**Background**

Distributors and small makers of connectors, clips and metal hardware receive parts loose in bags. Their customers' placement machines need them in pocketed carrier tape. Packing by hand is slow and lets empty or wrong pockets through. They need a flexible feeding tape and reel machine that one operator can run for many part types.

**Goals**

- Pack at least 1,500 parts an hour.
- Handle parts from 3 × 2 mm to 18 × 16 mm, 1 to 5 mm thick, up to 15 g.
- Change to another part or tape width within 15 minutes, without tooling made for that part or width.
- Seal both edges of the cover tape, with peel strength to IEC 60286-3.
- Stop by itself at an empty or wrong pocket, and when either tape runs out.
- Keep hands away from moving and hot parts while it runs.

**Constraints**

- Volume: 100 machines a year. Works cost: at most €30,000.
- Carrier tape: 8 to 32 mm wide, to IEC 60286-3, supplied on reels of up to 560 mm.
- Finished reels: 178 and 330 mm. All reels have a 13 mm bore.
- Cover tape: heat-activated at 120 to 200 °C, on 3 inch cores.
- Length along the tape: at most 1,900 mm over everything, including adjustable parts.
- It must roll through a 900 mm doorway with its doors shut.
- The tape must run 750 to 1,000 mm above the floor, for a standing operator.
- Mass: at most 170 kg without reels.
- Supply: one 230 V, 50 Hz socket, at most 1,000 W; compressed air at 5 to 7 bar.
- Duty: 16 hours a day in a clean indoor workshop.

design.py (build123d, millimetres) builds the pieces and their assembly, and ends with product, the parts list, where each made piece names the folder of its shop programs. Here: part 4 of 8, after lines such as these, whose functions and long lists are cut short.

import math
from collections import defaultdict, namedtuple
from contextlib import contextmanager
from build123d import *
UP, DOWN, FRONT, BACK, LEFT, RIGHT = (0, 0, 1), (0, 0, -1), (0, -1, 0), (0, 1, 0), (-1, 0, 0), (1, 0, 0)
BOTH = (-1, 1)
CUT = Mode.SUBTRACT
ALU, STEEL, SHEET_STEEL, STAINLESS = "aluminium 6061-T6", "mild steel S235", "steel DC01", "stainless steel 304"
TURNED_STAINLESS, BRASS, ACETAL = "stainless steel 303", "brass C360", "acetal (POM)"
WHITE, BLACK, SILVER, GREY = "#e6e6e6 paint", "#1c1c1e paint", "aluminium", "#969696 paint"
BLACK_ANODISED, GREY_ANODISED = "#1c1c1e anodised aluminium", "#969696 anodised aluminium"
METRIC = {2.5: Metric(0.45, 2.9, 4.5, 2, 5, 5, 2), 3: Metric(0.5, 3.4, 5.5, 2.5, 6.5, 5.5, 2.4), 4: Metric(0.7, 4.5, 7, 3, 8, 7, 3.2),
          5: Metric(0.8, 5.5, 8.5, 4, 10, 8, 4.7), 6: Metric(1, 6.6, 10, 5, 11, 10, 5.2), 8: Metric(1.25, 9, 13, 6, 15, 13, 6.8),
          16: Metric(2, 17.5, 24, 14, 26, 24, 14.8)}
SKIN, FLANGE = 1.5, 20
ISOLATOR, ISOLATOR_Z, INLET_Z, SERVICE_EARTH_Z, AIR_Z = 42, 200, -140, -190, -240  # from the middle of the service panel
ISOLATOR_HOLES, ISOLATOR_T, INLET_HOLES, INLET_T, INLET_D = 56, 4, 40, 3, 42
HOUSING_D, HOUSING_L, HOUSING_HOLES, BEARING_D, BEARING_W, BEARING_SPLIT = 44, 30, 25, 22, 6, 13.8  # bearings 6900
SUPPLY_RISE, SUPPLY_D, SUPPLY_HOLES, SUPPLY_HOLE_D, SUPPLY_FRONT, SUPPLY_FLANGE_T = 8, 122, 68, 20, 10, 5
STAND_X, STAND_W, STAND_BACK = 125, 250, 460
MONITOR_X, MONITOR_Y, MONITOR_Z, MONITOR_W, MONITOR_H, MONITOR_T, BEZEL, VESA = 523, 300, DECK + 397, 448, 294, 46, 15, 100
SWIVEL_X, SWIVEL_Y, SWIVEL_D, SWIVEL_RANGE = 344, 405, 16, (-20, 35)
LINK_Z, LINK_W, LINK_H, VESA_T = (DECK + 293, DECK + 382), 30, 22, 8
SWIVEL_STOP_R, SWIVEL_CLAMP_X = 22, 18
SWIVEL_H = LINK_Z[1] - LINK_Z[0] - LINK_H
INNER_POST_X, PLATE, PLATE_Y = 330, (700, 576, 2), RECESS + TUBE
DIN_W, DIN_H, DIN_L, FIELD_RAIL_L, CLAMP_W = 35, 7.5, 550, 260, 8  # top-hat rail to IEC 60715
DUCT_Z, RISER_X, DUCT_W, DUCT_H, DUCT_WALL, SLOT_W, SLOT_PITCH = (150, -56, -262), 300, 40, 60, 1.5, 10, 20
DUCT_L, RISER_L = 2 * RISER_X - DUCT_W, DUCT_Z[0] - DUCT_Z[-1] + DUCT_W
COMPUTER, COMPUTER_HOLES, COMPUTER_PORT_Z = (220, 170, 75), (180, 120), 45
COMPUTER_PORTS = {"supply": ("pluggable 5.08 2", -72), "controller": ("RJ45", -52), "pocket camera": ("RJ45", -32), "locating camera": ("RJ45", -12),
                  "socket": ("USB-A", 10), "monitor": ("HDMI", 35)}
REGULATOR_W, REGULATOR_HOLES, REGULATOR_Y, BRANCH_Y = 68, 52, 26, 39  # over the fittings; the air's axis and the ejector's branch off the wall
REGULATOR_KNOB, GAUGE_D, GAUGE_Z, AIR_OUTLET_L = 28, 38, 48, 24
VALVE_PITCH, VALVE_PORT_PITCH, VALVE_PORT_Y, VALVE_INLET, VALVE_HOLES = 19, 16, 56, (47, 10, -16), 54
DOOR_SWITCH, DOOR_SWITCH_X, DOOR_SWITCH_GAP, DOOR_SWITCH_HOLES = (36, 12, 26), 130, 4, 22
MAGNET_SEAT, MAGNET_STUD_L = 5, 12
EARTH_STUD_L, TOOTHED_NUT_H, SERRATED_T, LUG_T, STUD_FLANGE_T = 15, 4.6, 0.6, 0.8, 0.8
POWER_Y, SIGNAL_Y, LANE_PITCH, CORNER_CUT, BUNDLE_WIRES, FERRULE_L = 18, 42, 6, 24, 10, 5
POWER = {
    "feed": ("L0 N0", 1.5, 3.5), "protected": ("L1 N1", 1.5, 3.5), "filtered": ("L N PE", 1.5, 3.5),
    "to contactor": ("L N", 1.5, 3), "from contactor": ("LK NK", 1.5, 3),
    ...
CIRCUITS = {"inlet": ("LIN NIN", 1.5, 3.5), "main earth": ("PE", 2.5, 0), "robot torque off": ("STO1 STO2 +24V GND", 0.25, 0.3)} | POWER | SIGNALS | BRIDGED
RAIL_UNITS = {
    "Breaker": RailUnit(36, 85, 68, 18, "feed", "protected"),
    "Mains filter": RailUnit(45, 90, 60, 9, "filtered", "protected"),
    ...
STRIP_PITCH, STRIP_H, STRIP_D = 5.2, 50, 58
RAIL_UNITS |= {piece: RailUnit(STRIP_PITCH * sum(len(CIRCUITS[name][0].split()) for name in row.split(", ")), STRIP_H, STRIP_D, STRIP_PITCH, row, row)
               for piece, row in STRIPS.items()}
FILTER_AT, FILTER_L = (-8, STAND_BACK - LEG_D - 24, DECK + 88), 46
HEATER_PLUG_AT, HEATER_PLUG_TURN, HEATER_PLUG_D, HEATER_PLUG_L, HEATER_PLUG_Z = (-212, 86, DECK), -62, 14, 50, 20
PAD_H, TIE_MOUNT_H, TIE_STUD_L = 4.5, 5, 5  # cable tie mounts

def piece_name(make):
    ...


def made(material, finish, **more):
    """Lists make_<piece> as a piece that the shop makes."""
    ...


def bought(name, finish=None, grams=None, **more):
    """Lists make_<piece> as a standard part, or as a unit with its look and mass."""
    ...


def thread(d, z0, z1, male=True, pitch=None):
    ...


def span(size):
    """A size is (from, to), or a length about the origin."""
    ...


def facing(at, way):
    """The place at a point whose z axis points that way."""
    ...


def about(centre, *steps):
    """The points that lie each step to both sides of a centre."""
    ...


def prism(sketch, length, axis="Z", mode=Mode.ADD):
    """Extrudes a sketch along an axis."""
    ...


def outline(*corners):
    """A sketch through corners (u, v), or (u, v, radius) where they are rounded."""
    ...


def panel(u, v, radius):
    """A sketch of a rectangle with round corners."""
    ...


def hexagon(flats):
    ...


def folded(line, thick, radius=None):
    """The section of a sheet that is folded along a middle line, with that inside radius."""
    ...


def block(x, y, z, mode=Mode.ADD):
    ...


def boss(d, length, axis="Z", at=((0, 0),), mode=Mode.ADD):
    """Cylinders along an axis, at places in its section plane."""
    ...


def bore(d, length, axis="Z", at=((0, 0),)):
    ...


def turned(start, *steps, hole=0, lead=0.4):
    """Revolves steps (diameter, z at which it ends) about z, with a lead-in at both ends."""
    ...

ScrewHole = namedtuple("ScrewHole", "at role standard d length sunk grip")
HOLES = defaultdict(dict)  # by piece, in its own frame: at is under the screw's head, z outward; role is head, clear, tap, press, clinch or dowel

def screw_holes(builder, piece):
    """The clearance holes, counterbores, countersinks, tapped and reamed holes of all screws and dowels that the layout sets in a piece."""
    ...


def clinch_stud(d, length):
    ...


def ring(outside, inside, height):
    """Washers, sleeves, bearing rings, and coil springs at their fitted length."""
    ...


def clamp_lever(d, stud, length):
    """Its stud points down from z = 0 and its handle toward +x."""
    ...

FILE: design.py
def monitor_link(piece, slit):
    with BuildPart() as p:
        root, half, nose = STAND_X + STAND_W / 2 - SWIVEL_X, LINK_W / 2, 30
        prism(outline((root, -half), (nose, -half, 6), (nose, half, 6), (root, half)), LINK_H)
        bore(SWIVEL_D, LINK_H)
        if slit:
            block((0, nose), 2, LINK_H, CUT)
            bore(METRIC[6].clear, (-half, 0), "Y", [(SWIVEL_CLAMP_X, 0)])
            bore(6, (0, half), "Y", [(SWIVEL_CLAMP_X, 0)])
        screw_holes(p, piece)
    return p.part


@made(ALU, BLACK_ANODISED, threads=[{**thread(6, 0, 0, False), "from": [SWIVEL_CLAMP_X, 1, 0], "to": [SWIVEL_CLAMP_X, LINK_W / 2, 0]}])
def make_lower_monitor_link():
    return monitor_link("Lower monitor link", True)


@made(ALU, BLACK_ANODISED)
def make_upper_monitor_link():
    return monitor_link("Upper monitor link", False)


@made(TURNED_STAINLESS, "stainless steel")
def make_swivel_pin():
    with BuildPart() as p:
        turned(0, (SWIVEL_D - 0.04, SWIVEL_H + 2 * LINK_H), lead=1)
    return p.part


@made(ALU, BLACK_ANODISED)
def make_swivel_arm():
    with BuildPart() as p:
        x, y = MONITOR_X - SWIVEL_X, MONITOR_Y + MONITOR_T + VESA_T - SWIVEL_Y
        prism(outline((-14, -14, 10), (x - 40, y + 6, 10), (x - 30, y), (x + 25, y), (x + 25, y + 19, 6), (x - 22, y + 19, 10), (-14, 18, 10)), SWIVEL_H - 0.2)
        bore(SWIVEL_D, SWIVEL_H)
        with BuildSketch(Plane.XY.offset(SWIVEL_H / 2)):
            with BuildLine(mode=Mode.PRIVATE) as way:
                CenterArc((0, 0), SWIVEL_STOP_R, -SWIVEL_RANGE[1], SWIVEL_RANGE[1] - SWIVEL_RANGE[0])
            SlotArc(way.wire(), 4.2)
        extrude(amount=-5, mode=CUT)
        screw_holes(p, "Swivel arm")
    return p.part


@made(ALU, BLACK_ANODISED)
def make_monitor_plate():
    with BuildPart() as p:
        prism(panel(VESA + 20, (LINK_Z[0] + LINK_H / 2 - MONITOR_Z, VESA / 2 + 10), 8), (0, VESA_T), "Y")
        screw_holes(p, "Monitor plate")
    return p.part


@bought("adjustable clamp lever 78, M6 x 25", "black plastic", 60, threads=[thread(6, -25, 0)])
def make_monitor_lever():
    return clamp_lever(6, 25, 78)


# ---------------------------------------------------------------- Electrical and air equipment

@made("galvanised steel DX51D", "zinc steel")
def make_electrical_plate():
    with BuildPart() as p:
        prism(panel(*PLATE[:2], 5), (0, PLATE[2]), "Y")
        bore(HOUSING_D + 16, (0, PLATE[2]), "Y", [(0, SUPPLY_RISE)])
        screw_holes(p, "Electrical plate")
    return p.part


def top_hat_rail(length, piece):
    with BuildPart() as p:
        half, top = DIN_W / 2, DIN_H - 0.5
        prism(folded([(top, -half), (top, -13), (0.5, -13), (0.5, 13), (top, 13), (top, half)], 1, 0.5), length, "X")
        screw_holes(p, piece)
    return p.part


@bought(f"top-hat rail 35 x 7.5, {DIN_L} long", "zinc steel", 180, material="steel")
def make_din_rail():
    return top_hat_rail(DIN_L, "Din rail")


@bought(f"top-hat rail 35 x 7.5, {FIELD_RAIL_L} long", "zinc steel", 80, material="steel")
def make_field_rail():
    return top_hat_rail(FIELD_RAIL_L, "Field rail")


def duct(length, piece, branches=()):
    """Along x, with a bead for the cover; its upper wall is cut away where other ducts branch off."""
    with BuildPart() as p:
        block(length, (0, DUCT_H), DUCT_W - 2 * DUCT_WALL)
        block(length, (DUCT_H - 2, DUCT_H), DUCT_W - 2 * DUCT_WALL + 1)
        block(length, (2, DUCT_H), DUCT_W - 4 * DUCT_WALL, CUT)
        with Locations((0, DUCT_H / 2 + 4, 0)), GridLocations(SLOT_PITCH, 1, length // SLOT_PITCH - 1, 1):
            Box(SLOT_W, DUCT_H - 8, DUCT_W, mode=CUT)
        for x in branches:
            block((x - DUCT_W / 2, x + DUCT_W / 2), (2, DUCT_H), (0, DUCT_W), CUT)
        screw_holes(p, piece)
    return p.part


@bought(f"slotted wiring duct 40 x 60, {DUCT_L} long", "#8c9094 plastic", 150, material="PVC")
def make_wiring_duct():
    return duct(DUCT_L, "Wiring duct")


@bought(f"slotted wiring duct 40 x 60, {RISER_L} long", "#8c9094 plastic", 110, material="PVC")
def make_riser_duct():
    return duct(RISER_L, "Riser duct", [z - DUCT_Z[1] for z in DUCT_Z])


def duct_lid(length):
    with BuildPart() as p:
        block(length, (DUCT_H - 5, DUCT_H + DUCT_WALL), DUCT_W)
        half = DUCT_W / 2 - DUCT_WALL
        catch = [(DUCT_H - 5, half + 0.7), (DUCT_H - 2, half), (DUCT_H - 2, half + 0.5), (DUCT_H, half + 0.5)]
        prism(outline(*catch, *[(y, -z) for y, z in catch[::-1]]), length, "X", CUT)
    return p.part


@bought(f"cover for wiring duct 40, {DUCT_L} long", "#8c9094 plastic", 55, material="PVC")
def make_duct_cover():
    return duct_lid(DUCT_L)


@bought(f"cover for wiring duct 40, {RISER_L} long", "#8c9094 plastic", 45, material="PVC")
def make_riser_cover():
    return duct_lid(RISER_L)


def rail_foot(width):
    """The two catches round a top-hat rail whose face is y = 0."""
    for side in BOTH:
        edge = side * DIN_W / 2
        prism(outline((0, edge), (-1, edge), (-1, edge - side * 0.7), (-4, edge + side), (-4, edge + side * 3), (0, edge + side * 3)), width, "X")


def nets_of(*circuits):
    return [net for circuit in circuits for net in CIRCUITS[circuit][0].split()]


def terminal_places(piece, side):
    """By circuit, where its wires enter the upper or lower face of a rail unit."""
    unit = RAIL_UNITS[piece]
    row = [circuit for circuit in (unit.above if side > 0 else unit.below).split(", ") if circuit for _ in nets_of(circuit)]
    places = defaultdict(list)
    for k, circuit in enumerate(row):
        places[circuit].append(Vector((k - (len(row) - 1) / 2) * unit.pitch, (POWER_Y if circuit in POWER else SIGNAL_Y) - DIN_H, side * unit.height / 2))
    return places


def rail_unit(piece):
    """A unit that snaps on a top-hat rail, with a wire entry and a release slot for each spring terminal."""
    width, height, depth, *_ = RAIL_UNITS[piece]
    with BuildPart() as p:
        block(width, (0, depth - 16), height)
        block(width, (0, depth), height - 28)
        rail_foot(width)
        entries = [at for side in BOTH for places in terminal_places(piece, side).values() for at in places]
        with Locations(entries):
            Box(2.5, 3, 2, mode=CUT)
        with Locations([(at.X, depth - 16, at.Z - math.copysign(7, at.Z)) for at in entries]):
            Box(2.5, 6, 4, mode=CUT)
    return p.part


@bought("end clamp for top-hat rail, screwed", "#8c9094 plastic", 9)
def make_end_clamp():
    with BuildPart() as p:
        prism(outline((0, -22), (20, -22), (32, -10), (32, 10), (20, 22), (0, 22)), CLAMP_W, "X")
        rail_foot(CLAMP_W)
        bore(5, (26, 32), "Y")
    return p.part


@bought("residual-current circuit breaker 2 poles, C10, 30 mA, 230 V", "#e0e0dc plastic", 220)
def make_breaker():
    return rail_unit("Breaker")


@bought("mains filter 230 V 10 A, rail mounted", "zinc steel", 250)
def make_mains_filter():
    return rail_unit("Mains filter")


@bought("contactor 3 poles 9 A with mirror contact, coil 24 V", "#50545a plastic", 340)
def make_contactor():
    return rail_unit("Contactor")


@bought("bridged terminal blocks 230 V for L, N, switched L and N, and earth on the rail, with fuse 2 A for the heaters", "#8c9094 plastic", 220)
def make_mains_distributor():
    return rail_unit("Mains distributor")


@bought("terminal block 24 V with two feeds, seven fuses of 1 A and two of 4 A", "#50545a plastic", 180)
def make_fuse_block():
    return rail_unit("Fuse block")

@bought("safety relay 24 V, four inputs of two channels, three safe outputs of two channels", "#e0c020 plastic", 330)
def make_safety_relay():
    return rail_unit("Safety relay")


@bought("power supply 230 V to 24 V 240 W", SILVER, 1000)
def make_control_supply():
    return rail_unit("Control supply")


@bought("power supply 230 V to 48 V 480 W", SILVER, 1500)
def make_drive_supply():
    return rail_unit("Drive supply")


@bought("solid-state relay 230 V 10 A, two channels, with heat sink", "#303236 plastic", 250)
def make_heater_relay():
    return rail_unit("Heater relay")


@bought("motion controller 24 V, 6 axes, 16 inputs, 16 outputs", "#303236 plastic", 600)
def make_motion_controller():
    return rail_unit("Motion controller")


@bought("stepper drive 48 V 5.6 A with two-channel safe torque off, rail mounted", "#202022 plastic", 300)
def make_index_drive():
    return rail_unit("Index drive")


@bought("stepper drive 24 V 2 A, rail mounted", "#202022 plastic", 110)
def make_turn_drive():
    return rail_unit("Turn drive")


def strip_of_terminals(make):
    """Lists make_<piece> as a row of bought feed-through terminals."""
    ways = round(RAIL_UNITS[piece_name(make)].width / STRIP_PITCH)
    return bought(f"terminal strip, {ways} ways of 2.5 mm2, with plug-in bridges", "#8c9094 plastic", 8 * ways)(make)


@strip_of_terminals
def make_terminal_strip():
    return rail_unit("Terminal strip")


@strip_of_terminals
def make_heater_terminals():
    return rail_unit("Heater terminals")


@strip_of_terminals
def make_robot_terminals():
    return rail_unit("Robot terminals")


@strip_of_terminals
def make_power_terminals():
    return rail_unit("Power terminals")


@strip_of_terminals
def make_floor_terminals():
    return rail_unit("Floor terminals")


@bought("fanless vision computer 24 V 60 W, three Ethernet ports, two with PoE", "#303236 paint", 2800)
def make_computer():
    """Hangs under the cabinet's fan, with its ports at +x, upward."""
    with BuildPart() as p:
        length, width, height = COMPUTER
        block(length, width, (0, height))
        with Locations([(length / 2, y, COMPUTER_PORT_Z) for _, y in COMPUTER_PORTS.values()]):
            Box(2, 15, 11, mode=CUT)
        with Locations((0, 0, height - 5)), GridLocations(1, 10, 1, 16):
            Box(length, 6, 10, mode=CUT)
        screw_holes(p, "Computer")
    return p.part


@bought("load switch 2 poles 16 A, front mounting, lockable", "#c81e1e plastic", 120)
def make_isolator():
    with BuildPart() as p:
        prism(panel(ISOLATOR - 0.5, ISOLATOR - 0.5, 3), (-52, 0))
        prism(panel(66, 66, 4), (0, ISOLATOR_T))
        boss(40, (ISOLATOR_T, 14))
        prism(panel(10, 40, 4), (14, 30))
        screw_holes(p, "Isolator")
    return p.part


@bought("mains inlet C14 with fuse 6.3 A, insulating back cover and leads", "black plastic", 35)
def make_mains_inlet():
    with BuildPart() as p:
        prism(panel(50, 36, 5), (0, INLET_T))
        prism(panel(27.6, 31.6, 1.5), (-INLET_D, 0))
        prism(panel(24, (-12, 4), 3), (-14, INLET_T), mode=CUT)
        screw_holes(p, "Mains inlet")
    return p.part


def push_in(hose_d, length, axis, at):
    """Push-in fittings on a bought unit."""
    boss(hose_d + 6, length, axis, at)
    bore(hose_d - 2, length, axis, at)


@bought("air filter-regulator G1/4, 5 micron, with gauge, shut-off valve, drain and push-in fittings", "#d0d0cc plastic", 300)
def make_filter_regulator():
    """It hangs outside the service panel, through which its outlet goes."""
    with BuildPart() as p:
        block(REGULATOR_HOLES + 12, (0, 6), 40)
        block(40, (0, 46), 40)
        boss(REGULATOR_KNOB, (20, 58), at=[(0, REGULATOR_Y)])
        boss(GAUGE_D, (46, 62), "Y")
        boss(34, (-60, -20), at=[(0, REGULATOR_Y)])
        boss(10, (-72, -60), at=[(0, REGULATOR_Y)])
        boss(24, (-46, -20), "X", [(REGULATOR_Y, 0)])
        push_in(8, (-26, -8), "Z", [(-35, REGULATOR_Y)])
        push_in(8, (-AIR_OUTLET_L, 0), "Y", [(0, 0)])
        screw_holes(p, "Filter regulator")
    return p.part


def air_block(top, inlet, outlets):
    """Air enters from -x, and leaves for hose 6 at these y."""
    block(REGULATOR_HOLES + 12, (0, 6), 40)
    block(40, (0, 46), (-20, top))
    push_in(inlet, (-REGULATOR_W / 2, -20), "X", [(REGULATOR_Y, 0)])
    push_in(6, (20, REGULATOR_W / 2), "X", [(y, 0) for y in outlets])


@bought("air manifold with push-in fittings, hose 8 to two of 6", "#d0d0cc plastic", 90)
def make_air_manifold():
    with BuildPart() as p:
        air_block(20, 8, (REGULATOR_Y, BRANCH_Y))
        screw_holes(p, "Air manifold")
    return p.part


@bought("precision air regulator G1/8, 0.5 to 6 bar, for panel mounting, with gauge and push-in fittings", "#d0d0cc plastic", 190)
def make_seal_regulator():
    """Knob and gauge stand through the side panel, so that the seal force is set with the doors shut."""
    with BuildPart() as p:
        air_block(GAUGE_Z + 22, 6, (REGULATOR_Y,))
        boss(REGULATOR_KNOB, (-20, 0), "Y")
        boss(GAUGE_D, (-5, 0), "Y", [(0, GAUGE_Z)])
        bore(GAUGE_D - 4, (-5, -4), "Y", [(0, GAUGE_Z)])
        screw_holes(p, "Seal regulator")
    return p.part


VALVE_PORTS = about((0, 0), (VALVE_PITCH / 2, 0), (0, VALVE_PORT_PITCH / 2))


@bought("valve island, two 5/2 valves 24 V 1 W with spring return, silencer and push-in fittings", "#d0d0cc plastic", 260)
def make_valve_island():
    with BuildPart() as p:
        block(66, (0, 20), 58)
        with Locations((0, 34, 8)), GridLocations(VALVE_PITCH, 1, 2, 1):
            Box(18, 28, 90)
        push_in(4, (48, VALVE_PORT_Y), "Y", VALVE_PORTS)
        push_in(6, (33, VALVE_INLET[0]), "X", [VALVE_INLET[1:]])
        boss(11, (-53, -33), "X", [VALVE_INLET[1:]])
        screw_holes(p, "Valve island")
    return p.part


@bought("coded magnetic door switch 24 V, two channels, with lead", "#c81e1e plastic", 40)
def make_door_switch():
    with BuildPart() as p:
        prism(panel(*DOOR_SWITCH[:2], 2), (-DOOR_SWITCH[2], 0))
        screw_holes(p, "Door switch")
    return p.part


@bought(f"STUD M4x{MAGNET_STUD_L}")
def make_magnet_stud():
    return clinch_stud(4, MAGNET_STUD_L)


@bought("coded door magnet in its case", "#c81e1e plastic", 20)
def make_door_magnet():
    """It sits on pressed studs, so that it can't be loosened from outside."""
    with BuildPart() as p:
        prism(panel(DOOR_SWITCH[0], 16, 2), (0, FLANGE - SKIN))
        holes = [(x, 0) for x in span(DOOR_SWITCH_HOLES)]
        bore(METRIC[4].clear, (0, MAGNET_SEAT), at=holes)
        bore(12, (MAGNET_SEAT, FLANGE), at=holes)
    return p.part


@bought(f"STUD M5x{EARTH_STUD_L}")
def make_earth_stud():
    return clinch_stud(5, EARTH_STUD_L)


@bought(f"weld stud ISO 13918 PT M5 x {EARTH_STUD_L}, aluminium", SILVER, 0.9, material="aluminium 5754", threads=[thread(5, 1.2, EARTH_STUD_L)])
def make_weld_stud():
    with BuildPart() as p:
        turned(0, (6.5, STUD_FLANGE_T), (5, EARTH_STUD_L), lead=0)
    return p.part


@bought("earthing nut M5 with captive toothed washer", "zinc steel", 1.4, material="steel", threads=[thread(5, SERRATED_T, TOOTHED_NUT_H, False)])
def make_earthing_nut():
    with BuildPart() as p:
        boss(10, (0, SERRATED_T))
        prism(hexagon(METRIC[5].flats), (SERRATED_T, TOOTHED_NUT_H))
        Hole(5 / 2)
    return p.part


@bought("serrated washer DIN 6798 A 5.3", "zinc steel", 0.3, material="spring steel")
def make_serrated_washer():
    return ring(10, 5.3, SERRATED_T)


@bought("cable tie mount, self-adhesive, 20 x 20", "white plastic", 1, material="PA6")
def make_tie_pad():
    with BuildPart() as p:
        prism(panel(20, 20, 2), (0, 1.5))
        block(9, 9, (0, PAD_H))
        block(5, 9, (1.5, 3), CUT)
    return p.part


@bought("cable tie mount, screw-in, four-way, 9 x 9, M3", "black plastic", 0.6, material="PA6", threads=[thread(3, -TIE_STUD_L, 0)])
def make_tie_base():
    with BuildPart() as p:
        prism(panel(9, 9, 1), (0, TIE_MOUNT_H))
        boss(3, (-TIE_STUD_L, 0))
        for way in ((5, 9), (9, 5)):
            block(*way, (1.5, 3.5), CUT)
    return p.part


@bought("vacuum ejector with blow-off valve and vacuum switch, 24 V, nozzle 0.7", "#18181a plastic", 140)
def make_vacuum_ejector():
    with BuildPart() as p:
        prism(panel((-36, 10), 62, 3), (-18, 0), "Y")
        block((-32, -12), (-18, -17), (8, 24), CUT)
        screw_holes(p, "Vacuum ejector")
    return p.part


# ---------------------------------------------------------------- Line fittings

@bought("in-line vacuum filter for hose 4, with holder", "white plastic", 5)
def make_vacuum_filter():
    with BuildPart() as p:
        boss(8, FILTER_L, "X")
        boss(10, FILTER_L - 16, "X")
        block(9, (3, 6), (-4, 13))
        bore(2.5, FILTER_L, "X")
        screw_holes(p, "Vacuum filter")
    return p.part


@bought("round connector pair, 4 poles and earth, 250 V 5 A, with cord grips, in its holder", "chrome", 30)
def make_heater_connector():
    with BuildPart() as p:
        axis = [(0, HEATER_PLUG_Z)]
        boss(HEATER_PLUG_D - 3, HEATER_PLUG_L, "X", axis)
        boss(HEATER_PLUG_D, HEATER_PLUG_L - 12, "X", axis)
        boss(HEATER_PLUG_D + 2, (2, 11), "X", axis)
        block((-12, -4), 5, (0, HEATER_PLUG_Z))
        block((-12, -4), (-2.5, 16), (0, 2))
        screw_holes(p, "Heater connector")
    return p.part


# ---------------------------------------------------------------- Layout helpers: each call is a step of assembly

PLACES, BODIES = defaultdict(list), defaultdict(list, frame=[])
ORDER, JOINS, JOINTS, STOPS, LOOPS, COUPLES, SPRINGS, DRIVES, HARNESSES = ([] for _ in range(9))
LUGS, TIES = {}, {}  # by name: the earthing points, and the mounts for cable ties
BENCH = {"origin": Location(), "body": "frame", "steps": ORDER, "access": []}


@contextmanager
def working(origin=Location(), body=None, group=None, way=UP, travel=150, access=()):
    """What follows is measured from this origin, moves with this body, and is built aside if it is a group; access is the rest of the way out."""
    before = dict(BENCH)
    BENCH["access"] = [move(step, Vector(step).length) for step in access] or before["access"]
    arrival = step_of([f"@{group}"], way, travel)
    BENCH.update(origin=before["origin"] * origin, body=body or before["body"], **({"steps": [], "access": []} if group else {}))
    yield
    if group:
        before["steps"] += [{"group": group, "steps": BENCH["steps"]}, arrival]
    BENCH.update(before)


@contextmanager
def together():
    """The parts of one bought unit go in at one step."""
    steps, first = BENCH["steps"], len(BENCH["steps"])
    yield
    steps[first:] = [{**steps[first], "put": [copy for step in steps[first:] for copy in step["put"]]}]


def point(at):
    return [round(v, 4) for v in (BENCH["origin"] * Pos(Vector(at))).position]


def heading(way):
    return [round(v, 6) for v in (BENCH["origin"] * Pos(Vector(way).normalized())).position - BENCH["origin"].position]


def move(way, travel):
    return [round(v * travel, 4) for v in heading(way)]


def step_of(copies, way, travel):
    if BENCH["access"]:
        return {"put": copies, "path": [move(way, travel), *BENCH["access"]]}
    return {"put": copies, "from": heading(way), "travel": travel}


def place_of(copy):
    piece, _, number = copy.rpartition("-")
    return PLACES[piece][int(number) - 1]


def put(piece, at=(0, 0, 0), way=UP, travel=60, body=None, **joins):
    """Sets a copy at a place, or one at each of a list, coming from that way; weld=copy and the like join it."""
    copies = []
    for place in at if isinstance(at, list) else [at]:
        PLACES[piece].append(BENCH["origin"] * (place if isinstance(place, Location) else Pos(Vector(place))))
        copies.append(f"{piece}-{len(PLACES[piece])}")
    BODIES[body or BENCH["body"]] += copies
    BENCH["steps"].append(step_of(copies, way, travel))
    for kind, others in joins.items():
        JOINS.extend([copy, other, kind] for copy in copies for other in ([others] if isinstance(others, str) else others))
    return copies if isinstance(at, list) else copies[0]


def list_holes(copy, places, *hole):
    for place in places:
        at = place_of(copy).inverse() * BENCH["origin"] * place
        HOLES[copy.rpartition("-")[0]][tuple(round(v, 2) for v in (*at.position, *Plane(at).z_dir))] = ScrewHole(at, *hole)


def stud_holes(d, length, seats, way, copy):
    """Tapped holes for parts that have a threaded end of their own."""
    list_holes(copy, [facing(seat, way) for seat in seats], "tap", None, d, length, 0, 0)
